**Six-axis arc welding robot arm, with torch and pedestal**

**Who needs it and why**
- Welding integrators and metal fabrication shops pick it from our catalogue for a standard cell.
- They weld frames, tanks and pipes. Loose hoses catch on fixtures and wear out.

**Volume and maker**
- 1,500 a year.
- We are a machine builder. Our mills take no work as tall as 500 mm, and long plates don't fit our tumbler.

**Performance**
- Reach: 2,010 mm, from the base axis to the wrist centre.
- Payload: 10 kg, torch included, with its centre of mass up to 90 mm ahead of the tool face and 90 mm to one side.
- Speed: at least 170°/s on the three main axes and 360°/s on the wrist axes.
- Repeatability: within 0.1 mm.
- No dead sector round the base.
- The torch turns at least 360° about its own axis, for pipe seams.
- Welding: 350 A at 60% duty.

**Size and mass**
- Robot without pedestal and torch: 320 kg at most.
- Pedestal: within 600 × 600 mm of floor.

**Hoses and services**
- From elbow to torch, the hose pack stays within the arm's outline. It can be changed without dismantling the arm.
- At least 12 user signals and two air lines at the elbow.

**Service and safety**
- The arm doesn't drop when power fails.
- Axis positions survive a battery change.
- A robot taken off its pedestal and refitted brings the wire tip back within 1 mm.

**Environment**
- Weld spatter and grinding dust, indoors.

**Must fit**
- Base: four M16 on a 335 mm square.
- Tool face: ISO 9409-1-63-4-M6.
- Hose pack: 28 mm thick, with a 36 mm end plug.
- Supply: three-phase 200 V from a separate control cabinet.

---

**1. What the payload asks of each joint**

The payload's centre of mass lies 110 + 90 = 200 mm ahead of the bend axis and 90 mm aside, so 219 mm away. That gives 98.1 N × 0.219 m = 21.5 N m on roll and bend, and 98.1 × 0.09 = 8.8 N m on twist. The wrist's own 4 kg, which I put at 50 mm ahead of the bend axis, adds about 2 N m on roll and bend. That leaves bend 2.5 of its 26 N m, too little to rest on an estimate: the wrist's moment has to be worked out from the drawn pieces, and the hose pack's resistance to bending added. The fork and its motors lie mostly above the roll axis and add up to 3 N m on roll.

For the shoulder I estimate 32 kg for the lower arm, 27 for the elbow, 17 for upper arm and fork, and 4 for the wrist. Outstretched: (32 × 0.38 + 27 × 0.84 + 17 × 1.48 + 4 × 1.88 + 10 × 2.08) × 9.81 = 866 N m. The elbow joint sees (27 × 0.08 + 17 × 0.72 + 4 × 1.12 + 10 × 1.32) × 9.81 = 315 N m.

| Axis | Needed, N m | Rated | Peak | Speed, °/s |
|---|---|---|---|---|
| S turn | acceleration only | 790 | 2,200 | 197, held to 170 |
| L shoulder | 866 | 1,100 | 2,750 | 190 |
| U elbow | 315 | 410 | 1,020 | 210 |
| R roll | 26.5 | 31 | 65 | 410 |
| B bend | 23.5 | 26 | 56 | 410 |
| T twist | 8.8 | 12 | 24 | 610 |

The shoulder carries the arm without a balancer.

**2. The hose pack sets the layout**

A pack slung outside the arm catches on fixtures, which the brief forbids. So a 50 mm way runs along the roll axis, between the prongs of a fork and out through the tool flange.

The roll axis stands 200 mm above the elbow axis. If the two crossed, the pack would have to pass through the elbow's reducer. Reach is then 150 + 760 + √(1,082² + 200²) = 2,010 mm.

**3. Driving a hollow arm**

- **Roll.** A reducer on the roll axis would need a bore of about 70 mm. A solid strain wave unit, 93 mm across, sits beside the axis instead. Gears of 73 and 127 teeth lead across: 50 × 127/73 = 87:1.
- **Roll play.** The large wheel is split. Six 90 N springs at 54 mm radius turn its loose half onto the other flank with 6 × 90 × 0.054 = 29.2 N m. Payload and wrist bring 23.5 N m at rest and the fork 3 more, so springs of 76 N, with 24.6 N m, would let the mesh open and spoil the 0.1 mm repeatability. The 90 N springs have only 2.7 N m in hand over estimated masses, so their force must be confirmed once wrist and fork are weighed. The price is more tooth wear, and hard acceleration can still open the mesh.
- **Bend and twist.** Motors behind the elbow would need two driven tubes, with bearings, in the 10 mm between the way and the roll shaft's 70 mm bore. They don't fit. Both 150 W motors lie in the fork's root, and a toothed belt runs in each prong.
- **Wrist gearing.** Bend has an 80:1 strain wave unit. Twist has a 44:66 spur pair and a hypoid set of 30:1, whose crown wheel surrounds the way. The twist motor also turns when the wrist bends, and the controller must allow for that.

**4. Main joints and links**

S, L and U use cycloidal reducers with built-in main bearings, 119:1, 121:1 and 105:1 overall. The S reducer is hollow for the harness. Its bearings allow 4,000 N m of tilt. L's peak torque and the arm's weight at 150 mm bring 2,750 + 130 = 2,880 N m, which leaves 1,120 N m for the arm's own inertia force and the side pull of a fast turn.

Base and turning head are cast iron. The large bodies beyond the shoulder are cast in aluminium A356. Iron is 2.7 times as dense, and L's spare 234 N m is used up by 16 kg at 1.48 m.

**5. A stop without a dead sector**

A 45 mm dog against a fixed 38 mm block at 203 mm radius would cost 23° of travel. Instead, the dog throws a pivoted lever from one buffer to the other, so S stops at about 182° each way.

Each buffer is a mild steel cup, 25 mm across with a 2 mm wall. It folds at an estimated 39 kN over 29 mm and takes 1,130 J. It is replaced after a crash.

**6. Cables and hoses**

- Through S, the harness lies loose and greased over 610 mm, so each wire twists by itself. It then loops past the shoulder, through the lower arm and past the elbow.
- Two thin looms pass the roll shaft in the 8.5 mm between its bore and the 53 mm guide tube.
- 350 A at 60% duty heats like 350 × √0.6 = 271 A continuous. Twelve 6 mm² wires carry 23 A each.
- The supply pack hangs in a loop, which the cell should hold up with its own balancer.
- Fourteen user wires and two air lines end on a plate at the elbow.

**7. Pedestal**

A 520 mm foot and a 273 × 8 mm column carry the 2,880 N m at about 7 MPa. Two locating pins, 424 mm apart, one round and one diamond, fix the robot's place. With 0.061 mm of play at each, two refits differ by at most 0.122/424 × 2,690 = 0.77 mm at the wire tip.

**8. How the pieces are made at 1,500 a year**

- **Large hollow bodies:** sand cast, all but the roll housing with cores, then milled. Aluminium castings are treated to T6.
- **Elbow cover and both fork covers:** gravity die cast. They are shallow and draw straight out of a steel die.
- **Plates:** laser cut, so no press tools. Long ones have their edges broken on the mill, small painted ones are tumbled.
- **Shafts, hubs and rings:** turned. Seal tracks and bearing seats are ground where they need it.
- **Gears:** 42CrMo4, hobbed and induction hardened.
- **Pedestal:** its top is milled loose, then ground flat after welding, since the finished stand is too tall for the mills.
- **Bought:** motors with brakes and encoders, reducers, hypoid set, bearings, seals, belts, torch, shock sensor, wire buffer and plugs.

**9. Assembly**

1. Weld and grind the pedestal; press in its pins.
2. Join turning head, S reducer, stop and base; set them on the pedestal.
3. Fit the S and L drives, then the lower arm.
4. Build the elbow with its U and R drives on the bench; bolt it on.
5. Add the upper arm, lay the harness, then fit the fork.
6. Slide the built wrist between the prongs; enter the bend reducer and the trunnion from outside.
7. Fit wrist motors and belts; tension the belts by sliding the motor plates.
8. Close the covers, fit the wire buffer and the adapter, thread the hose pack through, plug it into the loose shock sensor, then mount sensor and torch. Last, close the boot round the pack and plug both packs into the wire buffer.

**10. Service**

- To change the pack, take off the torch with its shock sensor, the boot at the elbow and the flange's split liner, open the pack's clamp on the lower arm and unplug the pack from sensor and wire buffer. The 36 mm plug passes the adapter's 38 mm bore.
- The battery board has two battery sockets, so a new battery goes on before the old one comes off.
- Gauge pin holes set L and U to zero; marks serve the other axes.

**11. Check against the brief**

| Target | Verdict |
|---|---|
| Reach 2,010 mm | Met |
| 10 kg at the stated offset | Met by rated torque on L, U, R and T, though link masses are estimates; not shown yet on bend, where 23.5 of 26 N m are used before the pack's resistance is counted |
| Speeds | Met: 170°/s is the slowest main axis, S kept just under its limit, 410°/s the slowest wrist axis |
| Repeatability 0.1 mm | To be tested |
| No dead sector | Met: ±180° |
| Torch turn 360° | Met: 420° |
| 350 A at 60% | Conductors sized for it; temperature in the arm to be tested |
| 320 kg | Met by estimate: 280 kg |
| Pedestal 600 mm square | Met: 520 mm |
| Pack inside the outline | Met with the wrist straight; its bow at full bend to be tested |
| Pack change | Met |
| User services | Met: 14 signals, two air lines |
| Power failure | A brake on every axis; holding to be tested |
| Battery change | Met |
| Refit within 1 mm | 0.77 mm from the pins' play; tilt on the seat to be tested |
| Spatter and dust | Seals and covers fitted; to be tested |
| Mounting faces, 200 V | Met, except for the tool face's inner pilot: 50 mm, where the standard has 40. A 50/40 mm centring ring for other tools must be added; it isn't in the model yet |

**Weak spots: the second must change, and the tests named in the others are still to be done**

- With the full 10 kg outstretched at the motor's full 197°/s and the motor cut off, the S stop would see 1,155 J. Buffer and arm wind-up together take about 1,190 J, only 35 J more. Both are estimates, and the margin needs a crash test. A safety-rated limit therefore cuts S's motor within 20 ms of passing 175°/s, and S works at 170 instead of 197. In that time 2,200 N m on the 195 kg m² behind those 1,155 J can add 13°/s: 1,155 × (188/197)² = 1,052 J leaves 138 J spare.
- Only S has a buffered stop; the controller limits the other axes. A control fault could swing the arm into someone: L has only a bare cast lug, at its forward end, and U has nothing. Both need fixed stops at each end, and this need is missed: their place and strength have to be worked out, and they may cost some travel.
- Wrist looms and torch pack bend tightly near the ends of roll, so their life must be tested.
- The fork and the right fork cover may keep small shrinkage voids. First castings should be sectioned.
- Some hole mouths and short corners need hand scraping before paint.

The model that follows doesn't have the fixed stops for L and U yet, and their lack holds up its release.

design.py (build123d, millimetres) builds the pieces and their assembly, and ends with product, the parts list, where each made piece names the folder of its shop programs. Part 1 of 5:

FILE: design.py
"""Six-axis arc welding robot, 2010 mm reach, with a hollow wrist, its torch and its pedestal.

Axes from the floor up: S turn, L shoulder, U elbow, R roll, B bend, T twist. Each link is drawn about its
own joint with X forward, Y to the robot's left and Z up. A spot or an outline seen along X is (y, z),
along Y (x, z), along Z (x, y).
"""
from collections import namedtuple
from functools import cache
from itertools import accumulate
from math import acos, atan2, cos, degrees, dist, pi, radians, sin, tan

from build123d import *


# A machined feature is entered from `side` on the face at `at`.
Holes = namedtuple("Holes", "kind side at spots d depth")  # kind: drill, ream, tap, or sink (a counterbore)
Seat = namedtuple("Seat", "side at spot d depth cored island", defaults=(0, 0))  # cored: the hole that is already there
Facing = namedtuple("Facing", "side at low high stock")  # leaves the face at `at` between two corners
Slots = namedtuple("Slots", "side at lines width depth")
Slit = namedtuple("Slit", "side at low high width")  # sawn in from the edge at `low`; its lower face lies at `at`
Round = namedtuple("Round", "outside inside tracks", defaults=((), ()))  # steps of (diameter, length) from z = 0 up; the diameters that lip seals run on
Gear = namedtuple("Gear", "module teeth start end")
Keyway = namedtuple("Keyway", "width reach")
Motor = namedtuple("Motor", "square corner flange pilot spigot circle screw stator brake length cap shaft shoulder reach key end_screw")
Cycloid = namedtuple("Cycloid", "pilot rim rim_from rim_to height carrier bore rim_spots rim_screw carrier_spots carrier_screw")
Ring = namedtuple("Ring", "bore outside width")
Screws = namedtuple("Screws", "d length body frame side at spots")


def polar(radius, angle, centre=(0, 0)):
    return centre[0] + radius * cos(radians(angle)), centre[1] + radius * sin(radians(angle))


def bolt_circle(d, count, start=0, centre=(0, 0), cluster=(0,)):
    return [polar(d / 2, start + 360 * k / count + step, centre) for k in range(count) for step in cluster]


def bolt_square(width, height, centre=(0, 0)):
    return [(centre[0] + i * width / 2, centre[1] + j * height / 2) for i, j in ((-1, -1), (1, -1), (1, 1), (-1, 1))]


def shifted(spots, centre, angle=0):
    return [polar(v, angle + 90, polar(u, angle, centre)) for u, v in spots]


def seal_groove(side, at, spot, bore):
    """Takes an O-ring of that bore with a 3 mm cord, and squeezes it by 23%."""
    return Seat(side, at, spot, bore + 2 * FACE_CORD, FACE_GROOVE, island=bore - 2)


def home_mark(side, at, *spots):
    """At a joint's zero, this dot stands beside its partner on the next link."""
    return Holes("drill", side, at, spots, 3, 2.5)


# ---- Axes and pose
STAND = 500  # the pedestal's height
SHOULDER = (150, 505)
LOWER_ARM, ELBOW_RISE, UPPER_ARM, FLANGE_X = 760, 200, 1082, 110
POSE = {"S": -69, "L": 26, "U": 4.5, "R": 11, "B": 48, "T": 0}
RANGE = {"S": (-180, 180), "L": (-105, 155), "U": (-160, 86), "R": (-150, 150), "B": (-90, 135), "T": (-210, 210)}
CENTRE = (0, 0)

# ---- Shop standards
PITCH = {3: 0.5, 4: 0.7, 5: 0.8, 6: 1, 8: 1.25, 10: 1.5, 12: 1.75, 16: 2}
TAP_DRILL = {3: 2.5, 4: 3.3, 5: 4.2, 6: 5, 8: 6.8, 10: 8.5, 12: 10.2, 16: 14}
CLEAR = {3: 3.4, 4: 4.5, 5: 5.5, 6: 6.6, 8: 9, 10: 11, 12: 13.5, 16: 18}
SCREW_HEAD = {3: (5.5, 2.5), 4: (7, 3), 5: (8.5, 4), 6: (10, 5), 8: (13, 6), 10: (16, 8), 12: (18, 10), 16: (24, 14)}  # ISO 4762: head, key
DRILL_POINT, TAP_RUN_OUT = 140, 2  # degrees; pitches
FIT, PRESS, SNUG, RUN = 0.04, 0.03, 0.012, 0.1  # on the diameter: a pilot's play, a hub's interference, a bearing's play, a running clearance
LEAD_IN, BACKLASH, STOCK, DRAFT = 0.5, 0.08, 2, 1.5
WIDE_FIT = 0.14  # the play of a large pilot in a milled seat
NIP, SHIM = 0.2, 0.3  # the gap that a clamp leaves beside the bearing ring it grips; the middle size of the shims that set the hypoid mesh
DOWEL_D, DOWEL_LENGTH = 5, 12
DOWEL_SLIP = 0.02  # a piece that goes on over two dowels, or a dowel and a pilot, is reamed so much over size
PIN_POSITION = 0.03  # the zone in which their axes lie
EDGE_BREAK = 0.3  # taken off the open edges of milled faces
DATUM_BORE = 47  # bored with a reducer's seat, and clocked from the motor's side

MAIN_KEY, SMALL_KEY = Keyway(6, 12.3), Keyway(3, 5.4)  # DIN 6885; the 3 mm key is that of a 40 mm servo's shaft, which all four pulleys take
S_MOTOR = Motor(130, 164, 12, 110, 6, 145, 8, 85, 127, 165, 76, 19, 8, 37, MAIN_KEY, 6)
L_MOTOR = S_MOTOR._replace(stator=118, brake=170, length=210)
U_MOTOR = S_MOTOR._replace(stator=45, brake=87, length=120)
R_MOTOR = Motor(60, 80, 6, 50, 3, 70, 5, 52, 86, 108, 54, 11, 4, 24, Keyway(4, 7.3), 4)
WRIST_MOTOR = Motor(40, 54, 5, 30, 2.5, 46, 4, 64, 96, 118, 38, 8, 4, 11.5, SMALL_KEY, 3)
S_REDUCER = Cycloid(245, 290, 30, 54, 72, 200, 76, bolt_circle(270, 16), 10, bolt_circle(160, 3, 90, cluster=(-27, -9, 9, 27)), 12)
L_REDUCER = Cycloid(186, 221, 20, 44, 80, 156, 37, bolt_circle(204, 16), 8, bolt_circle(122, 3, cluster=(-36, -12, 12, 36)), 12)
U_REDUCER = Cycloid(130, 159, 16, 36, 66, 108, 37, bolt_circle(145, 16), 6, bolt_circle(82, 3, cluster=(-30, 0, 30)), 10)
WAVE_BODY, WAVE_RIM, WAVE_RIM_FROM, WAVE_RIM_TO, WAVE_OUTPUT = 66, 80, 33, 38, 50  # strain wave unit, size 17
WAVE_RIM_SPOTS, WAVE_OUTPUT_SPOTS = bolt_circle(73, 4, cluster=(-18, 18)), bolt_circle(27, 6)
WAVE_BEARINGS = (9, 32)  # its input shaft runs in a sealed bearing on each side of the cam
R_BODY, R_RIM, R_RIM_FROM, R_RIM_TO, R_SPIGOT, R_FACE, R_PILOT, R_CAM = 72, 93, 28, 38, 56, 58, 14, 49  # cup type strain wave unit, size 20
R_RIM_SPOTS, R_OUTPUT_SPOTS, R_HUB_LENGTH = bolt_circle(82, 6, 30), bolt_circle(32, 8), 24.5
RATIO = {"S": 36.75, "L": 121, "U": 105, "R": 50, "B": 80, "T": 30}
ROLL_BEARING, FLANGE_BEARING, CHEEK_BEARING = Ring(90, 130, 16), Ring(70, 100, 13), Ring(50, 65, 7)
CENTRE_BEARING, SHAFT_BEARING, PINION_BEARING = Ring(70, 90, 10), Ring(12, 21, 5), Ring(10, 26, 8)
TUBE_SEAL, INPUT_SEAL, TAIL_SEAL, HUB_SEAL = Ring(60, 72, 8), Ring(35, 52, 7), Ring(75, 90, 8), Ring(100, 120, 8)
SLEEVE_SEAL, FLANGE_SEAL, END_CAP = Ring(55, 63, 5), Ring(80, 100, 7), Ring(0, 40, 7)
S_FACE_SEAL, ARM_FACE_SEAL, FACE_CORD, FACE_GROOVE = 132, 55, 3, 2.3  # O-rings under the reducers' carriers, inside their screws
SEAL_GRIP, LIP_GRIP = 0.3, 1  # on the diameter
SEAL_CONE = (1.6, 3)  # drop and length: a 28 degree cone, 3.2 under size at its start, leads each track into its lip

# ---- Harness clips and their seats
TRUNK_D, LOOM_D, INLET_D, BATTERY_D, BATTERY_LENGTH = 20, 16, 40, 17, 34
CLIP_WALL, CLIP_TAB, CLIP_REACH, CLIP_WIDTH = 3, 2, 10, 15
LOOP_Y = -170  # the plane in which the harness passes shoulder and elbow
CLIP_SEAT_Y = LOOP_Y + LOOM_D / 2 + CLIP_WALL

# ---- Pedestal
FOOT, FOOT_T, ANCHOR_D, ANCHORS = 520, 20, 22, bolt_square(440, 440)
TOP, TOP_T, TOP_HOLE, COLUMN_D, COLUMN_WALL = 380, 23, 120, 273, 8
GUSSET_T, GUSSET_TOP, GUSSET_FOOT = 15, 48, 95
COLUMN_H = STAND - FOOT_T - TOP_T
BASE_BOLTS = bolt_square(335, 335)  # the robot's mounting pattern, 4 x M16
BASE_PINS, BASE_PIN = [(167.5, -130), (-167.5, 130)], (12, 30)  # a round and a diamond pin in H7 holes put the robot back in its place
LOCATING_SHANK, LOCATING_LEAD_IN, DIAMOND_LAND, DIAMOND_ANGLE = 10, 1.2, 2.5, 30
DIAMOND_POSITION = 0.08  # the zone in which the diamond pin's holes lie, measured from the round pin's
# The welded pedestal is too tall for the mill: its top is milled loose, and the seat is ground flat after welding
TOP_ISLAND, TOP_REACH, TOP_GRINDING = 66, TOP / 2 + 3, 0.5  # the middle stays as rolled, and lies under the base's hollow
TOP_CUTS = {
    "left seat": Facing("+Z", TOP_T, (-TOP_REACH - 32, TOP_ISLAND), (TOP_REACH + 32, TOP_REACH), STOCK),
    "right seat": Facing("+Z", TOP_T, (-TOP_REACH - 32, -TOP_REACH), (TOP_REACH + 32, -TOP_ISLAND), STOCK),
    "front seat": Facing("+Z", TOP_T, (TOP_ISLAND, -TOP_ISLAND - 32), (TOP_REACH, TOP_ISLAND + 32), STOCK),
    "rear seat": Facing("+Z", TOP_T, (-TOP_REACH, -TOP_ISLAND - 32), (-TOP_ISLAND, TOP_ISLAND + 32), STOCK),
    "base bolts": Holes("tap", "+Z", TOP_T, BASE_BOLTS, 16, TOP_T + 4),
    "pins": Holes("ream", "+Z", TOP_T, BASE_PINS, LOCATING_SHANK, TOP_T + 2),
}

# ---- Base
BASE_SIDE, BASE_T, DRUM_D, DRUM_H, DRUM_WALL = 375, 28, 382, 164, 16
S_OUTPUT, DECK_UNDER, DECK_TOP = 150, 125, 145
BOX_X, BOX_W, BOX_H, BOX_WALL = -315, 220, 146, 14  # connector box
HATCH, HATCH_SIZE = (-262, 0), (66, 140)  # battery hatch
DOG_WAY_X, DOG_WAY_Z = -218, 135  # the box's roof steps down where the S stop's dog passes
BOX_SPOTS = [(y, z) for y in (-102, -35, 35, 102) for z in (8, BOX_H - 8)]
HATCH_SPOTS = bolt_square(60, 156, HATCH)
BASE_CLIP, BASE_CLIP_X = (60, 77), -122  # its screw faces the connector box
EARTH_X, EARTH_SPOTS, EARTH_TERMINAL = -280, [(-82, 29), (-58, 29)], (104, 30)  # inside the box, and outside for the cell's earth strap
OUTLET_Y, OUTLET_Z, GALLERY = -189, 136, (-38, -58)  # spent grease leaves from under the S reducer
# The S stop: a steel dog, let into the head's rim, throws a lever over onto one of two buffers, 182 degrees each way. A buffer is a mild steel cup that folds
STOP_Y, STOP_PIVOT, STOP_SWING, LEVER_PLAY = 195, (0, 30), 21, 0.6  # play a side: the lever's plate is rolled up to 1 over size
LEVER_T, LEVER_HALF, LEVER_EYE, LEVER_LENGTH, LEVER_HEAD = 25, 11, 20, 134, 19
PIVOT_D, PIVOT_LENGTH = 16, 40
PIVOT_SUNK, LEVER_Y = PIVOT_LENGTH - LEVER_T - 2 * LEVER_PLAY, STOP_Y + LEVER_PLAY + LEVER_T / 2
LEVER_FLANK = [(32, LEVER_HALF + 20, -20), (LEVER_LENGTH - 16, LEVER_HALF + 6, -6), (LEVER_LENGTH - 3, LEVER_HEAD - 3, 3)]
LEVER = [(0, 0, LEVER_EYE), *((u, -v, r) for u, v, r in LEVER_FLANK), *LEVER_FLANK[::-1]]
LEVER_CUTS = {"eye": Holes("drill", "+Z", LEVER_T, [CENTRE], PIVOT_D + 0.5, LEVER_T + 1)}
CUP_D, CUP_WALL, CUP_LENGTH, CUP_FLOOR, CUP_REACH = 25, 2, 46, 4, 105
CUP_CUTS = {"bore": Holes("sink", "+Z", CUP_LENGTH, [CENTRE], CUP_D - 2 * CUP_WALL, CUP_LENGTH - CUP_FLOOR),
            "screw": Holes("drill", "+Z", CUP_FLOOR, [CENTRE], CLEAR[6], CUP_FLOOR + 0.5)}
CUP_THREAD = {"thread": Holes("tap", "+Z", 0, [CENTRE], 6, 15)}
ABUTMENT_FOOT, CUP_SEAT, ABUTMENT_TOP = shifted([(u, -LEVER_HALF - CUP_LENGTH) for u in (0, CUP_REACH, CUP_REACH + 17)], STOP_PIVOT, 90 - STOP_SWING)
ABUTMENT_X, ABUTMENT_Y, TERMINAL_Y = 138, 226, 223
DOG, DOG_R, DOG_SUNK = (45, 20, 36), 203, 8
DOG_SPOTS = [(-11, 0), (11, 0)]
DOG_CUTS = {"threads": Holes("tap", "+Z", DOG[2], DOG_SPOTS, 10, 21)}
DRAINS = bolt_circle(290, 4, 45)
TUBE_BORE, TUBE_LENGTH = 52, 160
CENTRE_TUBE = Round([(68, 4), (TUBE_SEAL.bore + 3 * PRESS, 25), (TUBE_SEAL.bore, TUBE_LENGTH - 29)], [(TUBE_BORE, TUBE_LENGTH)], [TUBE_SEAL.bore])
# Cast fillets: a radius, then a point on each edge that takes it.
BASE_BLENDS = [(3, (-113, 0, 145), (-95, 0, 127)), (4, (-122, 60, 127)), (3, (-189, 0, DOG_WAY_Z)),
               (4, (136, -136, 28), (136, 136, 28)), (4, (-113, -156, 28), (-113, 156, 28))]
BASE_CUTS = {
    "drains": Holes("drill", "+Z", DECK_TOP, DRAINS, 6.6, 22),
    "mounting face": Facing("-Z", 0, (BOX_X - 5, -200), (195, ABUTMENT_Y + 3), 3),
    "screw face": Seat("-Z", DECK_UNDER - STOCK, CENTRE, 194, STOCK, 52),
    "tube seat": Seat("-Z", DECK_UNDER, CENTRE, TUBE_SEAL.bore, 32, 52),
    "pins": Holes("ream", "-Z", 0, BASE_PINS, BASE_PIN[0], BASE_PIN[1] / 2 + 1),
    "deck": Seat("+Z", S_OUTPUT + 3 + STOCK, CENTRE, 230, STOCK, 56),
    "carrier seat": Seat("+Z", S_OUTPUT + 3, CENTRE, S_REDUCER.carrier, 3, 56),
    "seal groove": seal_groove("+Z", S_OUTPUT, CENTRE, S_FACE_SEAL),
    "grease gallery": Slots("+Z", S_OUTPUT, [[(0, y) for y in GALLERY]], 8, 16),
    "grease passage": Holes("drill", "-Y", OUTLET_Y - 1, [(0, OUTLET_Z)], TAP_DRILL[16], 132),
    "grease outlet": Holes("tap", "-Y", OUTLET_Y - 1, [(0, OUTLET_Z)], 16, 20),
    "home mark": home_mark("+X", 189, (0, DRUM_H - 8)),
    "pivot face": Seat("+Y", STOP_Y + STOCK + 1, STOP_PIVOT, 2 * LEVER_EYE + 26, STOCK + 1),
    "pivot hole": Holes("sink", "+Y", STOP_Y, [STOP_PIVOT], PIVOT_D, PIVOT_SUNK),
    "pivot thread": Holes("tap", "+Y", STOP_Y - PIVOT_SUNK, [STOP_PIVOT], 12, 21),
    "terminal face": Holes("sink", "+Y", ABUTMENT_Y, [EARTH_TERMINAL], 16, ABUTMENT_Y - TERMINAL_Y),
    "terminal thread": Holes("tap", "+Y", TERMINAL_Y, [EARTH_TERMINAL], 6, 13),
    "carrier screws": Holes("drill", "+Z", S_OUTPUT, S_REDUCER.carrier_spots, CLEAR[12], 27),
    "base bolts": Holes("drill", "-Z", 0, BASE_BOLTS, CLEAR[16], BASE_T + 1),
    "bolt faces": Holes("sink", "+Z", BASE_T, BASE_BOLTS, 26, 1),
    "hatch face": Facing("+Z", BOX_H + 2, (-320, -108), (-198, 108), STOCK),
    "hatch threads": Holes("tap", "+Z", BOX_H + 2, HATCH_SPOTS, 4, 10),
    "plate face": Facing("-X", BOX_X, (-115, -5), (115, BOX_H + 3), STOCK),
    "plate threads": Holes("tap", "-X", BOX_X, BOX_SPOTS, 6, 11),
    "earth faces": Holes("sink", "-X", EARTH_X - STOCK, EARTH_SPOTS, 20, STOCK),  # masked, so that they stay bare
    "earth threads": Holes("tap", "-X", EARTH_X, EARTH_SPOTS, 6, 13),
    "clip thread": Holes("tap", "-X", BASE_CLIP_X, [BASE_CLIP], 6, 12),
}

# ---- Turning head
HEAD_RIM_D, HEAD_D, HEAD_UNDER, HEAD_DECK = 426, 376, 167, 282
RING_D, RING_LEFT, RING_RIGHT, SHROUD_WALL = 244, 12, -84, 11
S_CASE, S_MOTOR_Z, S_MOTOR_ANGLE = S_OUTPUT + S_REDUCER.rim_to, 285, 68
CENTRE_BEARING_Z, TUBE_SEAL_Z = 256, 267
S_PINION_TEETH, CENTRE_TEETH = Gear(2, 24, 0, 16), Gear(2, 78, 84, 98)
S_PINION = Round([(52, 16), (34, 28)], [(26, 6), (S_MOTOR.shaft, 38)])
S_PINION_Z = S_MOTOR_Z - S_MOTOR.shoulder - 44
S_MOTOR_AT = polar(S_PINION_TEETH.teeth + CENTRE_TEETH.teeth, S_MOTOR_ANGLE)
S_MOTOR_SPOTS = bolt_circle(S_MOTOR.circle, 4, S_MOTOR_ANGLE + 45, S_MOTOR_AT)
L_OUTPUT, L_MOTOR_Y = -92, 15
L_CASE = L_OUTPUT + L_REDUCER.rim_to
L_MOTOR_SPOTS, L_CASE_SPOTS = bolt_circle(L_MOTOR.circle, 4, 45, SHOULDER), shifted(L_REDUCER.rim_spots, SHOULDER)
S_GREASE, L_GREASE = [(-68, 40), (-10, -78)], bolt_circle(156, 2, 90, SHOULDER)
# Rows of a sculpted body: station, then the section's extent each way, then its lower and upper corner radius.
TOWER = [(270, -187, 187, -187, 187, 184, 184), (310, -187, 191, -187, 184, 182, 172), (350, -187, 202, -187, 175, 178, 145),
         (400, -187, 225, -187, 160, 170, 115), (450, -187, 254, -187, 150, 140, 85), (500, -187, 267, -187, 150, 110, 75)]
TOWER_SIDE = [(46, 260, 0), (300, 260, 0), (300, 520, 0), (31, 520, 0)]
TOWER_FRONT = [(RING_RIGHT, 260, 0), (166, 260, 0), (7, 642, 0), (RING_RIGHT, 642, 0)]
SIDE_PAD_Y, SIDE_PAD_TOP = 192, 296
BRACKET_SPOTS = [(-52, 132), (-52, 154)]
BRACKET_T, BRACKET_R, BRACKET_X, BRACKET_TOE, BRACKET_Y = 10, 15, -86, -28, (120, 166)
BRACKET_CUTS = {"screws": Holes("drill", "+Z", BRACKET_T, BRACKET_SPOTS, CLEAR[8], BRACKET_T + 1)}
BRACKET_ARM, BRACKET_EYE = (-20, 48, 90), (146, 66, 20)  # the arm's end, underside and top; the lifting eye
# The robot is lifted by three slings round its centre of mass: at the bracket's eye, and at two M12 eye bolts that come out again
LUG_TOP, TOP_EYE, REAR_EYE = 661, (SHOULDER[0] - 10, -60), (-148, -70)
# At the zero of L and of U a 6 h6 gauge pin passes through two H7 holes, each reamed in one holding with its link's reducer seat
GAUGE_D, L_GAUGE, U_GAUGE = 6, [(8, 141)], [polar(110, 256)]
LUG_Y, LUG_NOTCH_Y = (-74, -36), -46
DOG_AT, DOG_SCREWS_Z = (0, -DOG_R), 197
LIMIT_SPOTS = bolt_circle(402, 9, -90)[1:]  # for the optional dogs that narrow the range of S
# A steel hood stands over the centre tube, and a grommet closes it round the harness, which is sleeved from there on
HOOD_Z, HOOD_T, HOOD_TUBE, HOOD_SPOTS, HOOD_GRIP = HEAD_DECK + 3, 3, Ring(46, 50, 84), [polar(46, angle) for angle in (135, 270)], 18.5
HOOD_FLANGE = [circle for spot in HOOD_SPOTS for circle in ((*spot, 8), (0, 0, 36))]
AXIS_CLIP, AXIS_CLIP_X, DECK_CLIP = (-TRUNK_D / 2 - CLIP_REACH, 400), TRUNK_D / 2 + CLIP_WALL, (-35, -133)
LOOP_CLIP, LOOP_CLIP_ANGLE = (72, 342), -150
HEAD_BLENDS = [(3, (-119, 0, 222)), (4, (251, 12, 552), (201, 12, 374)), (6, (106, -84, 282)), (3, (45, -36, 282)),
               (4, (-47, -133, 282), (-164, -70, 282)), (2, (161, 78, 282)), (3, (150, -74, 627)), (3, (143, 128, 298)),
               (3, (-59, 178, 236)), (3, (118, -119, 282)), (3, (39, -34, 400))]
HEAD_CUTS = {
    "clamping holes": Holes("drill", "+Z", 200, [polar(202, angle) for angle in (90, 180, 255)], 6.6, 35),
    "S case face": Seat("-Z", S_CASE - STOCK, CENTRE, 304, STOCK, 235),
    "S case seat": Seat("-Z", S_CASE, CENTRE, S_REDUCER.pilot, 20, 220),
    "centre bearing seat": Seat("-Z", CENTRE_BEARING_Z, CENTRE, CENTRE_BEARING.outside, CENTRE_BEARING.width, 60),
    "inner ring relief": Seat("-Z", CENTRE_BEARING_Z + CENTRE_BEARING.width, CENTRE, 82, 1, 60),
    "tube seal seat": Seat("-Z", TUBE_SEAL_Z, CENTRE, TUBE_SEAL.outside, TUBE_SEAL.width, 60),
    "S case threads": Holes("tap", "-Z", S_CASE, S_REDUCER.rim_spots, S_REDUCER.rim_screw, 18),
    "limit threads": Holes("tap", "-Z", HEAD_UNDER, LIMIT_SPOTS, 12, 23),
    "dog slot": Slots("-Z", HEAD_UNDER, [shifted([(x, -24), (x, DOG[1] / 2)], DOG_AT) for x in (0, 10 - DOG[0] / 2 - RUN, DOG[0] / 2 + RUN - 10)], 20, DOG_SUNK),
    "dog screw ledge": Slots("-Y", -HEAD_RIM_D / 2, [[(x, DOG_SCREWS_Z + 10) for x in (-20, 20)]], 20, 18.5),
    "dog screws": Holes("drill", "-Z", HEAD_UNDER + DOG_SUNK, shifted(DOG_SPOTS, DOG_AT), CLEAR[10], 23),
    "hood threads": Holes("tap", "+Z", HOOD_Z, HOOD_SPOTS, 6, 11),
    "home mark": home_mark("+X", HEAD_RIM_D / 2, (0, HEAD_UNDER + 9)),
    "top eye thread": Holes("tap", "+Z", LUG_TOP, [TOP_EYE], 12, 23),
    "rear eye thread": Holes("tap", "+Z", SIDE_PAD_TOP, [REAR_EYE], 12, 23),
    "S motor face": Seat("+Z", S_MOTOR_Z + STOCK, S_MOTOR_AT, 160, STOCK),
    "S motor seat": Seat("+Z", S_MOTOR_Z, S_MOTOR_AT, S_MOTOR.pilot, 7, 50),
    "S motor threads": Holes("tap", "+Z", S_MOTOR_Z, S_MOTOR_SPOTS, 8, 15),
    "S grease ports": Holes("tap", "+Z", HEAD_DECK, S_GREASE, 8, 30),
    "bracket threads": Holes("tap", "+Z", SIDE_PAD_TOP, BRACKET_SPOTS, 8, 19),
    "axis clip thread": Holes("tap", "-X", AXIS_CLIP_X, [AXIS_CLIP], 6, 12),
    "deck clip thread": Holes("tap", "+Z", SIDE_PAD_TOP, [DECK_CLIP], 6, 12),
    "L rim room": Seat("-Y", RING_RIGHT, SHOULDER, 224, L_CASE - RING_RIGHT, 176),
    "L case seat": Seat("-Y", L_CASE, SHOULDER, L_REDUCER.pilot, 38, 172),
    "datum seat": Seat("-Y", -8, SHOULDER, DATUM_BORE, 7, 40),
    "L case threads": Holes("tap", "-Y", L_CASE, L_CASE_SPOTS, 8, 18),
    "gauge hole": Holes("ream", "-Y", LUG_Y[0], shifted(L_GAUGE, SHOULDER), GAUGE_D, LUG_NOTCH_Y - LUG_Y[0] + 1),
    "loop clip thread": Holes("tap", "-Y", CLIP_SEAT_Y, [LOOP_CLIP], 6, 12),
    "L motor face": Seat("+Y", L_MOTOR_Y + STOCK, SHOULDER, 180, STOCK, 40),
    "L motor seat": Seat("+Y", L_MOTOR_Y, SHOULDER, L_MOTOR.pilot, 8, 40),
    "L seal seat": Seat("+Y", L_MOTOR_Y - 8, SHOULDER, INPUT_SEAL.outside, 9, 40),
    "L motor threads": Holes("tap", "+Y", L_MOTOR_Y, L_MOTOR_SPOTS, 8, 15),
    "L grease ports": Holes("tap", "+Y", L_MOTOR_Y, L_GREASE, 8, 26),
    "ring threads": Holes("tap", "+Y", RING_LEFT, [polar(102, angle, SHOULDER) for angle in (56, 79, 102)], 6, 10),
    "side pad": Facing("+Y", SIDE_PAD_Y, (0, 224), (140, 310), STOCK),
    "side pad threads": Holes("tap", "+Y", SIDE_PAD_Y, bolt_square(80, 30, (70, 268)), 8, 12),
}

# ---- Lower arm
ARM_FACE, ARM_BACK, ARM_PARTING, ARM_WALL, ARM_FLOOR = -93, -208, -113, 12, -134
U_OUTPUT, ELBOW_AT, HUB_FLOOR = -53, (0, LOWER_ARM), 19
ARM_ROWS = [(z, -half, half, back, ARM_FACE, r, 11) for z, half, back, r in (
    (10, 108, -136, 12), (70, 90, -146, 16), (130, 72, -168, 22), (190, 65, -196, 28), (260, 61, ARM_BACK, 30),
    (480, 55, ARM_BACK, 30), (550, 55, -194, 28), (620, 57, -162, 20), (690, 65, -141, 14), (755, 72, -136, 12))]
ARM_ROOM, ARM_WEBS = (100, 680), [(90, 300), (485, 660)]  # webs under the tunnel's mouths keep the box closed from hub to hub
L_PLATE, U_PLATE = Ring(98, 146, 5), Ring(60, 104, 5)  # steel rings spread the carrier screws' preload over the casting
L_PLATE_Y, U_PLATE_Y = L_OUTPUT - 30, U_OUTPUT - 35
CAP_D, CAP_SPOTS = 50, [(0, 315), (0, 452)]
ARM_CLIPS = [(LOOM_D / 2 + CLIP_REACH, z) for z in (205, 560)]
BUFFER_Y, EQUIPMENT_SPOTS = ARM_BACK - 3, bolt_square(78, 218, (0, 383))
# The wire buffer sits on a steel carrier, and block clamps on the same carrier take the pull of both hose packs off its sockets
CARRIER_T, BUFFER_SPOTS, BUFFER_SLEEVE, BUFFER_WASHER = 6, bolt_square(70, 90, (-16, 395)), Ring(CLEAR[6], 9, 12), Ring(6.4, 12, 1.6)
PACK_AXIS, PACK_GRIP, PACK_CLAMP, CLAMP_PLATE_T, PACK_CLAMP_SPOTS = 21, 25.5, (30, 59), 3, [(0, -20), (0, 20)]  # DIN 3015-1, group 4
PACK_SOCKETS = {"torch": ((-19, 473), 90, 62), "supply": ((-10, 283), 240, 80)}  # the socket's mouth, its way out, and how far off the clamp stands
CLAMP_THREADS = [spot for mouth, angle, reach in PACK_SOCKETS.values() for spot in shifted(PACK_CLAMP_SPOTS, polar(reach, angle, mouth), angle)]
CARRIER = [*((*spot, 12) for spot in EQUIPMENT_SPOTS[1:3]), *((*spot, 18) for spot in CLAMP_THREADS)]
CARRIER_CUTS = {"threads": Holes("tap", "+Z", CARRIER_T, BUFFER_SPOTS + CLAMP_THREADS, 6, CARRIER_T + 2)}
BUFFER_PORT, COUPLING_END = (318, PACK_AXIS), (-160, 262)
BUFFER_H, COUPLING_D, COUPLING_LOCK = 48, 20, (-50, BUFFER_PORT[0])  # a set screw holds the coupling in its port
# Each pack ends in a moulded central plug. Its copper is crimped into the power pin, through which wire and gas pass; a set screw in a notch locks it
PACK_PLUG_D, PACK_PLUG_DEPTH, PACK_PLUG_TAIL, PACK_PIN, PACK_SEAL, PACK_LOCK, PACK_FLAT = 36, 30, 18, 22, -47, -20, 15
CONTROL_PINS, AIR_NIPPLE = [polar(12.5, angle) for angle in (135, 165, 195, 225)], [(0, 12.5)]
L_CARRIER_SPOTS, U_CARRIER_SPOTS = shifted(L_REDUCER.carrier_spots, CENTRE, 90), shifted(U_REDUCER.carrier_spots, ELBOW_AT, 90)
ZERO_BLOCK, ZERO_MARKS = (14, 32, 4), [(L_GAUGE[0][0], 182), (U_GAUGE[0][0], 626)]
ZERO_Y = RING_RIGHT - 3  # the L mark's cast pad passes the head's cast side when the arm reaches down
L_GAUGE_Y, U_GAUGE_Y, U_ARM_GAUGE = -87, -60, shifted(U_GAUGE, ELBOW_AT)
ZERO_SPOTS = [(0, -9), (0, 9)]
LOWER_ARM_BLENDS = [(3, (0, -93, 226)), (2, (-13, -93, 626))]
LOWER_ARM_CUTS = {
    "L grease outlet": Holes("tap", "-Y", L_OUTPUT - HUB_FLOOR, [CENTRE], 8, 16),
    "U grease outlet": Holes("tap", "-Y", U_OUTPUT - HUB_FLOOR, [ELBOW_AT], 8, 16),
    "shoulder face": Seat("+Y", L_OUTPUT + 3 + STOCK, CENTRE, 240, STOCK, 40),
    "L carrier seat": Seat("+Y", L_OUTPUT + 3, CENTRE, L_REDUCER.carrier, 3, 40),
    "elbow face": Seat("+Y", U_OUTPUT + 3 + STOCK, ELBOW_AT, 152, STOCK, 40),
    "U carrier seat": Seat("+Y", U_OUTPUT + 3, ELBOW_AT, U_REDUCER.carrier, 3, 40),
    "L seal groove": seal_groove("+Y", L_OUTPUT, CENTRE, ARM_FACE_SEAL),
    "U seal groove": seal_groove("+Y", U_OUTPUT, ELBOW_AT, ARM_FACE_SEAL),
    "equipment threads": Holes("tap", "+Y", ARM_FACE, EQUIPMENT_SPOTS, 8, 15),
    "outer equipment threads": Holes("tap", "-Y", BUFFER_Y, EQUIPMENT_SPOTS, 8, 30),
    "clamping holes": Holes("drill", "-Y", CLIP_SEAT_Y, EQUIPMENT_SPOTS, TAP_DRILL[8], ARM_WALL + 2),  # in line with them, through the webs
    "zero mark threads": Holes("tap", "+Y", ZERO_Y, [spot for mark in ZERO_MARKS for spot in shifted(ZERO_SPOTS, mark)], 4, 8),
    "L gauge hole": Holes("ream", "+Y", L_GAUGE_Y, L_GAUGE, GAUGE_D, 12),
    "U gauge hole": Holes("ream", "+Y", U_GAUGE_Y, U_ARM_GAUGE, GAUGE_D, 12),
    "L plate room": Seat("-Y", ARM_FLOOR, CENTRE, L_PLATE.outside + 2, L_PLATE_Y - ARM_FLOOR, 88),
    "L carrier screws": Holes("drill", "-Y", L_PLATE_Y, L_CARRIER_SPOTS, CLEAR[12], 31),
    "U plate room": Seat("-Y", U_PLATE_Y - 7, ELBOW_AT, U_PLATE.outside + 1, 7, 50),
    "U carrier screws": Holes("drill", "-Y", U_PLATE_Y, U_CARRIER_SPOTS, CLEAR[10], 36),
    "clip threads": Holes("tap", "-Y", CLIP_SEAT_Y, ARM_CLIPS, 6, ARM_WALL + 3),
}

# ---- Elbow and roll drive
U_MOTOR_Y, U_CASE, BOSS_R, BOSS_Y, NECK_Y = 68, U_OUTPUT + U_REDUCER.rim_to, 100, (-45, 65), (-42, 50)
ROLL_AT, BARREL_R, BARREL_X = (0, ELBOW_RISE), 80, (100, 240)
# Motor and reducer lie in the lobe beside the hollow roll shaft, and a spur pair leads across: 87:1 in all
R_PINION_TEETH, R_WHEEL_TEETH, SCISSOR_TEETH = Gear(1, 73, 4, 20), Gear(1, 127, 0, 10), Gear(1, 127, 0, 6)
LOBE_AT = (-(R_PINION_TEETH.teeth + R_WHEEL_TEETH.teeth) / 2, ELBOW_RISE)
BULKHEAD = (168, 183)
R_OUTPUT = BULKHEAD[1] + R_RIM_TO
R_WHEEL_X = R_OUTPUT + 1
ROLL_SHAFT_X, ROLL_BEARING_X, ROLL_HOUSING_X, HUB_X = 170, 248, 262, 286
NECK = [(50, -89, 10), (238, 92, 10), (238, 180, 10), (122, 180, 10), (122, 90, 24), (10, 90, 10)]
NECK_ROOM = [(94, -32, 6), (226, 96, 10), (226, 119, 6), (164, 119, 6), (164, 160, 6), (132, 160, 6), (132, 83, 6), (94, 83, 4)]
GEAR_CASE = [(*ROLL_AT, BARREL_R), (*LOBE_AT, 58)]  # circles that an outline wraps
INLET, INLET_ANGLE = (131, 156), 50  # where the harness enters the side box
SIDE_BOX = [(*polar(34, INLET_ANGLE - 90, INLET), 10), (222, polar(34, INLET_ANGLE - 90, INLET)[1], 14), (222, 256, 14),
            (polar(34, INLET_ANGLE + 90, INLET)[0], 256, 14), (*polar(34, INLET_ANGLE + 90, INLET), 10)]
USER_PLATE, USER_Y = [(104, 4, 6), (148, 4, 6), (201, 57, 6), (201, 106, 6), (140, 106, 6), (104, 86, 6)], 53
USER_WINDOW = [(110, 14, 8), (140, 14, 8), (186, 62, 8), (186, 92, 8), (146, 92, 8), (110, 74, 8)]
USER_SPOTS, USER_SOCKET, AIR_OUTLETS = [(146, 10), (195, 59), (195, 100), (112, 83)], (133, 58), [(168, 74), (121, 25)]
U_LEAD_HOLE, U_LEAD_D, U_LEADS, U_GREASE = (-46, 77), 16, 6.5, [(0, 30)]
TIE_BAR, TIE_BAR_D = (128, 253), 10  # the harness is tied to it
U_MOTOR_SPOTS = bolt_circle(U_MOTOR.circle, 4, 45)
LID_SPOTS = [polar(52, angle, LOBE_AT) for angle in (95, 150, 210, 265)]
R_GREASE, R_OUTLET, R_OUTLET_Z = [polar(41, 180, LOBE_AT)], [(222, -32)], ELBOW_RISE + 78  # before and behind the mesh
NUMBER_PLATE = [(140, 178), (140, 224)]
ROLL_SPOTS = [polar(72.5, angle) for angle in range(-140, 141, 40)]
ROLL_DOWELS = [polar(72.5, angle, ROLL_AT) for angle in (80, -80)]
COVER_ANGLES = (-100, -45, 45, 100)
COVER_SPOTS = [polar(73, angle, ROLL_AT) for angle in COVER_ANGLES] + [polar(51, angle, LOBE_AT) for angle in (100, 180, 260)]
COVER_EARS, COVER_EAR_D = [polar(76, angle, ROLL_AT) for angle in COVER_ANGLES], 16  # the wall swells round the screws
COVER_X, MOTOR_CAP_X, MOTOR_CAP_AT = 88, 52, (LOBE_AT[0] + 11, ELBOW_RISE)
WAY_D = 50  # the clear way for the torch's hose pack, from the elbow to the tool face
GUIDE_WALL, GUIDE_X = 1.5, (72, 706)
GUIDE_D = WAY_D + 2 * GUIDE_WALL
BUSH_X, BUSH_D, BUSH_COLLAR, BUSH_SPIGOT = 76, 59, 65, 57
BOOT_SPOTS, BOOT_FLANGE = bolt_circle(88, 2, 60), 6  # the hose pack's boot is screwed on, and traps the bush
BOOT_SEAT = [circle for spot in BOOT_SPOTS for circle in ((*spot, 8), (0, 0, 37))]
GUIDE_BUSH = Round([(BUSH_D + 3 * PRESS, 14), (BUSH_COLLAR, 3), (BUSH_SPIGOT, 12)], [(GUIDE_D + 0.4, 19), (WAY_D, 10)])
R_WASHER, R_PINION_WEB = Ring(4.3, 16, 1.5), 11
R_PINION = Round([(R_PILOT - FIT / 2, 3), (50, 1), (75, 16)])
R_PINION_CUTS = {
    "screw heads": Holes("sink", "+Z", R_PINION_TEETH.end, R_OUTPUT_SPOTS, 10.5, R_PINION_TEETH.end - R_PINION_WEB),
    "screws": Holes("drill", "+Z", R_PINION_WEB, R_OUTPUT_SPOTS, CLEAR[6], 9),
}
SPRING_WIRE, SPRING_D, SPRING_COILS, SPRING_FREE, SPRING_FITTED = 1.25, 7.5, 6, 19.3, 14  # 17 N/mm, so 90 N each as fitted
SPRING_R, SPRING_POCKET, SPRING_ANGLES = 54, 15, range(0, 360, 60)
SCISSOR_TURN = degrees(4 * BACKLASH / R_WHEEL_TEETH.teeth)
WHEEL_PILOT, SCISSOR_PILOT, R_WHEEL_SPOTS, SETTING_HOLE = 80, 96, bolt_circle(88, 8), [polar(57.5, 30)]  # a pin there holds the teeth in line for meshing


def spring_pockets(side, at, hand, turn=0):
    """Half of each spring lies in each wheel; one end of the pocket bears on it, and the other stands clear."""
    middle, half = hand * (SPRING_POCKET - SPRING_FITTED) / 2, SPRING_POCKET / 2
    lines = lambda *ends: [shifted([(SPRING_R + u, middle + v) for u, v in ends], CENTRE, angle - turn) for angle in SPRING_ANGLES]
    return {"spring pockets": Slots(side, at, lines((0, 4.2 - half), (0, half - 4.2)), 8, 4),
            "spring ends": Slots(side, at, [line for v in (1.5 - half, half - 1.5) for line in lines((-3.5, v), (3.5, v))], 3, 4)}


R_WHEEL, SCISSOR_WHEEL = (Round([(teeth.teeth + 2, teeth.end)], [(bore, teeth.end)]) for teeth, bore in ((R_WHEEL_TEETH, WHEEL_PILOT), (SCISSOR_TEETH, SCISSOR_PILOT)))
R_WHEEL_CUTS = {
    **spring_pockets("+Z", R_WHEEL_TEETH.end, 1), "screws": Holes("drill", "+Z", R_WHEEL_TEETH.end, R_WHEEL_SPOTS, CLEAR[4], 10.5),
    "setting hole": Holes("drill", "+Z", R_WHEEL_TEETH.end, SETTING_HOLE, 4, 10.5),
}
SCISSOR_CUTS = {**spring_pockets("-Z", 0, -1, SCISSOR_TURN), "setting hole": Holes("drill", "-Z", 0, SETTING_HOLE, 4, 6.5)}
ROLL_BORE, HUB_D, HUB_SPOTS = 70, 150, bolt_circle(80, 12)
# Two screws at each side of the arm, two above it, where its weight pulls, and two below
ARM_SPOTS, JACK_SPOTS = ([polar(68, angle) for angle in angles] for angles in ((0, 17, 163, 180, 48, 132, 228, 312), (-17, 197)))
ARM_DOWEL, ARM_WASHER = [(0, -62)], Ring(8.4, 16, 1.6)
ROLL_TAIL, ROLL_LENGTH = R_WHEEL_X - ROLL_SHAFT_X, ROLL_BEARING_X - ROLL_SHAFT_X + 12 - NIP
ROLL_SHAFT = Round([(TAIL_SEAL.bore, ROLL_TAIL), (WHEEL_PILOT - FIT / 2, R_WHEEL_TEETH.end), (SCISSOR_PILOT - FIT, SCISSOR_TEETH.end + RUN), (108, 8 - RUN),
                    (99, 2), (ROLL_BEARING.bore - SNUG, 12 - NIP)], [(ROLL_BORE, ROLL_LENGTH)], [TAIL_SEAL.bore])
ROLL_SHAFT_CUTS = {
    "hub threads": Holes("tap", "+Z", ROLL_LENGTH, HUB_SPOTS, 5, 12),
    "wheel threads": Holes("tap", "-Z", ROLL_TAIL + R_WHEEL_TEETH.end, R_WHEEL_SPOTS, 4, 7.5),
}
ROLL_HUB = Round([(ROLL_BEARING.bore - FIT, 4), (HUB_SEAL.bore, 12), (HUB_D - WIDE_FIT, 10)], [(ROLL_BORE, 20), (90, 6)], [HUB_SEAL.bore])
ROLL_HUB_CUTS = {
    "screws": Holes("drill", "+Z", 20, HUB_SPOTS, CLEAR[5], 21),
    "arm threads": Holes("tap", "+Z", 26, ARM_SPOTS, 8, 13), "dowel": Holes("ream", "+Z", 26, ARM_DOWEL, DOWEL_D, 6),
}
RETAINER_T, RETAINER_FLOOR = 12 - NIP, 6.5
ROLL_RETAINER = Round([(2 * BARREL_R, RETAINER_T)], [(ROLL_BEARING.outside + FIT, 2 - NIP), (116, 2), (HUB_SEAL.outside, HUB_SEAL.width)])
ROLL_RETAINER_CUTS = {
    "screw heads": Holes("sink", "+Z", RETAINER_T, ROLL_SPOTS, 9.5, RETAINER_T - RETAINER_FLOOR),
    "screws": Holes("drill", "+Z", RETAINER_FLOOR, ROLL_SPOTS, CLEAR[5], RETAINER_FLOOR + 1),
}
ROLL_HOUSING_CUTS = {
    "joint face": Facing("-X", BARREL_X[1], (-163, 115), (85, 316), STOCK),
    "dowels": Holes("ream", "-X", BARREL_X[1], ROLL_DOWELS, DOWEL_D + DOWEL_SLIP, 7),
    "ring screws": Holes("drill", "-X", BARREL_X[1], shifted(ROLL_SPOTS, ROLL_AT), CLEAR[5], 25),
    "lid screws": Holes("drill", "-X", BARREL_X[1], LID_SPOTS, CLEAR[5], 11),
    "grease port": Holes("tap", "-X", BARREL_X[1], R_GREASE, 6, 12),
    "shoulder bore": Seat("-X", BARREL_X[1], ROLL_AT, 118, 9, 110),
    "home marks": home_mark("+Y", BARREL_R + 2, *((ROLL_HOUSING_X - 6, ELBOW_RISE + z) for z in (0, 13, 26))),
    "front face": Facing("+X", ROLL_HOUSING_X, (-85, 115), (85, 285), STOCK),
    "bearing seat": Seat("+X", ROLL_HOUSING_X, ROLL_AT, ROLL_BEARING.outside + FIT / 2, ROLL_HOUSING_X - ROLL_BEARING_X, 110),
}
ELBOW_COVER_BLENDS = [(3, (88, -91, 159))]
ELBOW_COVER_CUTS = {
    "joint face": Facing("+X", BARREL_X[0], (-163, 115), (85, 285), STOCK),
    "screws": Holes("drill", "+X", BARREL_X[0], COVER_SPOTS, CLEAR[4], 13),
    "screw heads": Holes("sink", "-X", COVER_X, COVER_SPOTS, 8, 2),
    "lug thread": Holes("tap", "+Y", 73, [(77, ELBOW_RISE)], 6, 12),
    "bush seat": Seat("-X", BUSH_X, ROLL_AT, BUSH_D, 20),
    "boot threads": Holes("tap", "-X", BUSH_X, shifted(BOOT_SPOTS, ROLL_AT), 5, 12),
}
ELBOW_BLENDS = [(5, (222, -157, 191)), (3, (105, 13, 279)), (3, (175, 13, 279)), (2.5, (140, 69, 241)), (3, (164, -34, 35)), (2, (162, 61, 228))]
ELBOW_CUTS = {
    "U rim room": Seat("-Y", BOSS_Y[0], CENTRE, 162, U_CASE - BOSS_Y[0], 116),
    "U case seat": Seat("-Y", U_CASE, CENTRE, U_REDUCER.pilot, 32, 114),
    "datum seat": Seat("-Y", 46, CENTRE, DATUM_BORE, 6, 40),
    "U case threads": Holes("tap", "-Y", U_CASE, U_REDUCER.rim_spots, 6, 17),
    "gauge hole": Holes("ream", "-Y", BOSS_Y[0], U_GAUGE, GAUGE_D, 17),
    "U motor face": Seat("+Y", U_MOTOR_Y + STOCK, CENTRE, 180, STOCK, 40),
    "U motor seat": Seat("+Y", U_MOTOR_Y, CENTRE, U_MOTOR.pilot, 8, 40),
    "U seal seat": Seat("+Y", U_MOTOR_Y - 8, CENTRE, INPUT_SEAL.outside, 9, 40),
    "U motor threads": Holes("tap", "+Y", U_MOTOR_Y, U_MOTOR_SPOTS, 8, 15),
    "grommet face": Holes("sink", "+Y", U_MOTOR_Y, [U_LEAD_HOLE], U_LEAD_D + 6, 4),
    "lead hole": Holes("drill", "+Y", U_MOTOR_Y, [U_LEAD_HOLE], U_LEAD_D, 16),
    "user plate threads": Holes("tap", "+Y", USER_Y, USER_SPOTS, 4, 10),
    "boss threads": Holes("tap", "+Y", U_MOTOR_Y, [polar(91, angle) for angle in (25, -30, -90, -135)] + [(0, 76)], 5, 10),
    "number plate threads": Holes("tap", "+Y", BARREL_R + 3, NUMBER_PLATE, 4, 6),
    "grease port": Holes("tap", "-Z", -BOSS_R - 3, U_GREASE, 8, 48),
    "rear face": Facing("-X", BARREL_X[0], (-163, 116), (95, 285), STOCK),
    "R motor face": Seat("-X", BULKHEAD[0] - STOCK, LOBE_AT, 83, STOCK, 44),
    "R motor seat": Seat("-X", BULKHEAD[0], LOBE_AT, R_MOTOR.pilot, 12, 44),
    "R motor threads": Holes("tap", "-X", BULKHEAD[0], bolt_circle(R_MOTOR.circle, 4, 45, LOBE_AT), R_MOTOR.screw, 11),
    "cover threads": Holes("tap", "-X", BARREL_X[0], COVER_SPOTS, 4, 14),
    "front face": Facing("+X", BARREL_X[1], (-163, 104), (85, 292), STOCK),
    "wheel room": Seat("+X", BARREL_X[1], ROLL_AT, 134, BARREL_X[1] - R_WHEEL_X + 3, 126),
    "reducer room": Seat("+X", BARREL_X[1], LOBE_AT, R_RIM + 1, BARREL_X[1] - BULKHEAD[1] - STOCK, 86),
    "R case face": Seat("+X", BULKHEAD[1] + STOCK, LOBE_AT, R_RIM + 1, STOCK, 44),
    "R case seat": Seat("+X", BULKHEAD[1], LOBE_AT, R_SPIGOT, 4, 44),
    "tail seal face": Seat("+X", BULKHEAD[1] + STOCK, ROLL_AT, TAIL_SEAL.outside + 8, STOCK, 78),
    "tail seal seat": Seat("+X", BULKHEAD[1], ROLL_AT, TAIL_SEAL.outside, 9, 78),
    "R case threads": Holes("tap", "+X", BULKHEAD[1], shifted(R_RIM_SPOTS, LOBE_AT), 5, 11.3),
    "R outlet": Holes("tap", "+Z", R_OUTLET_Z, R_OUTLET, 6, 22),
    "housing threads": Holes("tap", "+X", BARREL_X[1], shifted(ROLL_SPOTS, ROLL_AT) + LID_SPOTS, 5, 13),
    "dowels": Holes("ream", "+X", BARREL_X[1], ROLL_DOWELS, DOWEL_D, 6),
}

# ---- Upper arm
TUBE_X, TUBE_FLANGE_X, ROOT_D, ROOT_PILOT = (276, 700), 300, 156, 106
TUBE_ROWS = [(290, -54, 54, -76, 76, 50, 46), (350, -54, 54, -66, 75, 44, 44), (440, -54, 54, -50, 74, 26, 42),
             (560, -54, 54, -49, 72, 24, 42), (640, -54, 54, -51, 71, 26, 42), (666, -60, 60, -58, 72, 42, 50), (690, -75, 75, -75, 75, 70, 70)]
TUBE_ROOM = [(280, -38, 38, -38, 40, 35, 35), (345, -40, 40, -39, 52, 32, 36), (400, -47, 47, -42, 67, 24, 38),
             (640, -47, 47, -42, 64, 22, 37), (680, -42, 42, -40, 54, 30, 38), (708, -40, 40, -40, 51, 36, 37)]
SIDE_PLATE_AT, SIDE_PLATE, SIDE_PLATE_Y, SHEET_T = (480, 5), (338, 82, 33), 56, 2
SIDE_PLATE_SPOTS = [(x, z) for x in (-135, -85, 0, 85, 135) for z in (-33, 33)]
LOOM_BARS, LOOM_BAR_D, LOOM_BAR_SPAN = [(480, 46), (586, 46)], 8, 22  # two rungs in the window, to which the wrist's looms are tied
ROOT_SPOTS, ROOT_DOWEL = [polar(61, angle) for angle in (55, 125, 205, 250, 290, 335)], [polar(61, 0)]

UPPER_ARM_BLENDS = [(1.5, (480, 51, -36)), (4, (686, 53, -52)), (2, (300, -54, 2), (300, 54, 2))]
UPPER_ARM_CUTS = {
    "plate face": Facing("+Y", SIDE_PLATE_Y, (308, -40), (652, 50), STOCK),
    "plate threads": Holes("tap", "+Y", SIDE_PLATE_Y, shifted(SIDE_PLATE_SPOTS, SIDE_PLATE_AT), 4, 15),
    "rear face": Facing("-X", TUBE_X[0], (-84, -84), (84, 84), STOCK),
    "hub seat": Seat("-X", TUBE_X[0], CENTRE, HUB_D, HUB_X - TUBE_X[0], 66),
    "hub screws": Holes("drill", "-X", HUB_X, ARM_SPOTS, CLEAR[8], 15),
    "jacking threads": Holes("tap", "-X", HUB_X, JACK_SPOTS, 8, 17),
    "home mark": home_mark("+Y", BARREL_R, (TUBE_X[0] + 4, 0)),
    "hub dowel": Holes("ream", "-X", HUB_X, ARM_DOWEL, DOWEL_D, 7),
    "front face": Facing("+X", TUBE_X[1], (-82, -82), (82, 82), STOCK),
    "fork seat": Seat("+X", TUBE_X[1], CENTRE, ROOT_PILOT, 4, 74),
    "fork threads": Holes("tap", "+X", TUBE_X[1], ROOT_SPOTS, 6, 15),
    "fork dowel": Holes("ream", "+X", TUBE_X[1], ROOT_DOWEL, DOWEL_D, 6),
}

# ---- Fork
BEND_AT, ROOT_X, BRIDGE_X = (UPPER_ARM, 0), 712, 900
PRONG_IN, PRONG_FLOOR, PRONG_RIM, COVER_OUT, COVER_WALL, PRONG_WALL = 71, 77, 90, 102, 4, 7
ARCH_IN, BRIDGE_UNDER = 67, 25.5
PRONG = [(UPPER_ARM, 0, 51), (790, -194, 300), (732, 76, 30), (719, 32, 17), (770, -235, -250)]
PRONG_SPOTS = [(731, 100), (860, 92), (968, 69), (1040, 55), (1134, -7), (1010, -29), (940, -13), (849, 9), (715, 22)]
MOTOR_BAY = [(ROOT_X, 30, 4), (894, 30, 8), (894, 84, 12), (810, 99, 60), (ROOT_X, 97, 22)]
ARCH = [(733, -100, 0), (900, -100, 0), (900, 20, 0), (836, 20, 0), (733, -10, 48)]
TIP_LUG = (UPPER_ARM + 57, 9)  # carries the home mark of B
BELT_PITCH, BELT_WIDTH, BELT_T, PULLEY_TEETH, PULLEY_D, PULLEY_Y = 4.5, 6, 1.3, 24, 33.6, PRONG_FLOOR + 4  # S4.5M
BELT_TEETH, BELT_ANGLE = {"B": 124, "T": 158}, {"B": 166, "T": 168}
BELT_SPAN = {axis: (teeth - PULLEY_TEETH) * BELT_PITCH / 2 for axis, teeth in BELT_TEETH.items()}
MOTOR_AT = {axis: polar(BELT_SPAN[axis], BELT_ANGLE[axis], BEND_AT) for axis in "BT"}
MOTOR_PLATE, MOTOR_PLATE_SPOTS = (82, 46, 4), bolt_square(68, 28)
PLATE_SPOTS = {axis: shifted(MOTOR_PLATE_SPOTS, MOTOR_AT[axis], BELT_ANGLE[axis]) for axis in "BT"}
PLATE_PADS = {hand: [(spots[0], spots[3]), (spots[1], spots[2])] for hand, spots in zip((-1, 1), PLATE_SPOTS.values())}
MOTOR_PLATE_CUTS = {"motor threads": Holes("tap", "+Z", MOTOR_PLATE[2], bolt_circle(WRIST_MOTOR.circle, 4, 45), 4, 6)}
PULLEY_LENGTH, PULLEY_LANE, END_WASHER = 12.5, (4.5, 11.5), Ring(CLEAR[3], 14, 2)
PULLEY = Round([(14, 3.5), (40, 1), (PULLEY_D, 7), (40, 1)], [(8, PULLEY_LENGTH)])
PULLEY_GAP = [(16.25, 0, 1.3), (19, 0, 2.2)]  # the S4.5M groove: 3.1 wide at its mouth, 1.85 deep
TRUNNION_SPOTS, ACCESS_D = bolt_circle(66, 6), 12
# The twist shaft's inner rings are clamped on a spacer; the outer rings slide in the trunnion, and a wave washer of 23 N takes up their play
WAVE_WASHER, WAVES, WAVE_FREE, WAVE_FITTED = Ring(18, 20.8, 0.25), 4, 0.9, 0.6
BEARING_SPACER = Ring(SHAFT_BEARING.bore + RUN, 14.5, 11)
TRUNNION = Round([(CHEEK_BEARING.bore - SNUG, 6 + NIP), (54 - FIT, 11 - NIP), (78, 4)],
                 [(SHAFT_BEARING.outside + SNUG, 5), (18.5, BEARING_SPACER.width - WAVE_FITTED), (SHAFT_BEARING.outside + SNUG, 5 + WAVE_FITTED)])
TRUNNION_CUTS = {"screws": Holes("drill", "+Z", 21, TRUNNION_SPOTS, CLEAR[4], 5)}
FORK_CUTS = {
    "root face": Seat("-X", TUBE_X[1] - 3, CENTRE, 166, 3, island=ROOT_PILOT - WIDE_FIT),
    "guide seat": Seat("-X", TUBE_X[1] - 3, CENTRE, GUIDE_D + RUN, GUIDE_X[1] - TUBE_X[1] + 3, 44),
    "hose way": Seat("-X", GUIDE_X[1], CENTRE, WAY_D, 5, 44),
    "root screws": Holes("drill", "-X", TUBE_X[1], ROOT_SPOTS, CLEAR[6], 13),
    "root dowel": Holes("ream", "-X", TUBE_X[1], ROOT_DOWEL, DOWEL_D, 7),
    "key holes": Holes("drill", "+X", 912, ROOT_SPOTS[:2], ACCESS_D, 20),
    "home mark": home_mark("+X", TIP_LUG[0], (PRONG_IN + 5, TIP_LUG[1])),
    "left rim": Facing("+Y", PRONG_RIM, (698, -55), (1145, 110), STOCK),
    "trunnion face": Seat("+Y", PRONG_FLOOR + STOCK, BEND_AT, 84, STOCK, 46),
    "trunnion seat": Seat("+Y", PRONG_FLOOR, BEND_AT, 54, 7, 46),
    "trunnion threads": Holes("tap", "+Y", PRONG_FLOOR, shifted(TRUNNION_SPOTS, BEND_AT), 4, 8),
    "T plate threads": Holes("tap", "+Y", PRONG_FLOOR, PLATE_SPOTS["T"], 4, 10),
    "left cover threads": Holes("tap", "+Y", PRONG_RIM, PRONG_SPOTS, 4, 10),
    "right rim": Facing("-Y", -PRONG_RIM, (698, -55), (1145, 110), STOCK),
    "B case face": Seat("-Y", -PRONG_FLOOR - STOCK, BEND_AT, 84, STOCK, 58),
    "B case seat": Seat("-Y", -PRONG_FLOOR, BEND_AT, WAVE_BODY, 7, 58),
    "B case threads": Holes("tap", "-Y", -PRONG_FLOOR, shifted(WAVE_RIM_SPOTS, BEND_AT), 3, 7),
    "B plate threads": Holes("tap", "-Y", -PRONG_FLOOR, PLATE_SPOTS["B"], 4, 10),
    "right cover threads": Holes("tap", "-Y", -PRONG_RIM, PRONG_SPOTS, 4, 10),
    **{f"{axis} plate pad {k}": Slots(side, hand * (PRONG_FLOOR + STOCK), [line], 20, STOCK)
       for axis, side, hand in (("B", "-Y", -1), ("T", "+Y", 1)) for k, line in enumerate(PLATE_PADS[hand], 1)},
}
FORK_COVER_CUTS = {hand: {
    "joint face": Facing(inner, hand * PRONG_RIM, (698, -55), (1145, 110), STOCK),
    "screws": Holes("drill", inner, hand * PRONG_RIM, PRONG_SPOTS, CLEAR[4], 6),
    "screw notches": Holes("sink", outer, hand * COVER_OUT, PRONG_SPOTS, 16, 8),
} for hand, inner, outer in ((1, "-Y", "+Y"), (-1, "+Y", "-Y"))}

# ---- Wrist
NOSE_D, NOSE_X, CHEEK_R, CHEEK_IN, CHEEK_OUT = 132, (38, 92), 42, 28, 68
B_OUTPUT, GEAR_FLOOR, GEAR_LID, FLANGE_BEARING_X = WAVE_RIM_FROM - PRONG_FLOOR, 52, 59, 75
TWIST_TEETH, WHEEL_TEETH, HYPOID_ANGLE = Gear(1, 44, 0, 6), Gear(1, 66, 0, 6), -30
HYPOID_AT, HYPOID_Y = polar((TWIST_TEETH.teeth + WHEEL_TEETH.teeth) / 2, HYPOID_ANGLE), 43
CROWN_D, CROWN_FLOOR, SLEEVE_SEAL_X = 83, 48, 36  # the sleeve's seal lies behind the pinion
PINION_TIP_Y, PINION_HEAD = 19.5, 16  # the pinion's teeth span the crown wheel's whole face
SCREW_WAY = 37  # the B output screws pass here; the cap that then closes it passes the twist wheel's teeth
WRIST_CASE = [(0, 0, CHEEK_R), (*HYPOID_AT, 43), (83, -62, 8), (83, 18, 8)]
GEAR_LID_SPOTS = [polar(37.5, angle) for angle in (70, 150, 230)] + [polar(39, angle, HYPOID_AT) for angle in (60, -110)] + [WRIST_CASE[2][:2]]
GEAR_LID_DOWELS = [polar(37.5, 110), polar(39, -78, HYPOID_AT)]
T_GREASE, T_OUTLET_Z = [(64, 0)], -70
NOSE_SPOTS, CROWN_SPOTS = bolt_circle(116, 6, 22), bolt_circle(63, 8, 22.5)
# The tool face is ISO 9409-1-63-4-M6, with its 80 h8 rim and 6 H7 pin hole; the hollow wrist's bore is its inner pilot.
TOOL_SPOTS, TOOL_PIN_AT, TOOL_PIN = bolt_circle(63, 4, 45), [(31.5, 0)], (6, 16)
TWIST_SHAFT = Round([(46, 6), (14.5, 1.5), (SHAFT_BEARING.bore + SNUG / 2, 21 - NIP), (8 - FIT / 2, 11.5 + NIP)])
KEY_Z = 35
TWIST_SHAFT_CUTS = {"keyway": Slots("+X", 4, [((0, KEY_Z - 2.5), (0, KEY_Z + 2.5))], 3, 1.8), "end thread": Holes("tap", "+Z", 40, [CENTRE], 3, 9)}
# The hypoid pinion runs in a preloaded pair of angular contact bearings, back to back in a steel cartridge; a shim at each end sets its mesh.
PINION_SHANK, PINION_SHIM, PAIR_WIDTH = PINION_BEARING.bore + SNUG / 2, Ring(21, PINION_BEARING.outside - RUN, SHIM), 2 * PINION_BEARING.width
CARTRIDGE_D, CARTRIDGE_RIM, CARTRIDGE_Y, CARTRIDGE_NOSE, CARTRIDGE_T, CARTRIDGE_SPOTS = 30, 52, 46.5, 3.3, 2.5, bolt_circle(45, 3)
CARTRIDGE = Round([(CARTRIDGE_D - FIT, CARTRIDGE_NOSE), (CARTRIDGE_RIM, CARTRIDGE_T), (CARTRIDGE_D, 11.5)], [(PINION_BEARING.outside + SNUG, 16.1), (PINION_SHIM.bore, 1.2)])
MESH_SHIM = PINION_SHIM._replace(outside=CARTRIDGE_D - RUN)
CARTRIDGE_CUTS = {"screws": Holes("drill", "-Z", CARTRIDGE_NOSE, CARTRIDGE_SPOTS, CLEAR[3], CARTRIDGE_T + 1)}
WHEEL_LENGTH, WHEEL_BELL, PINION_END = 11.5, 6.5, 20.7  # the wheel is a bell over the cartridge
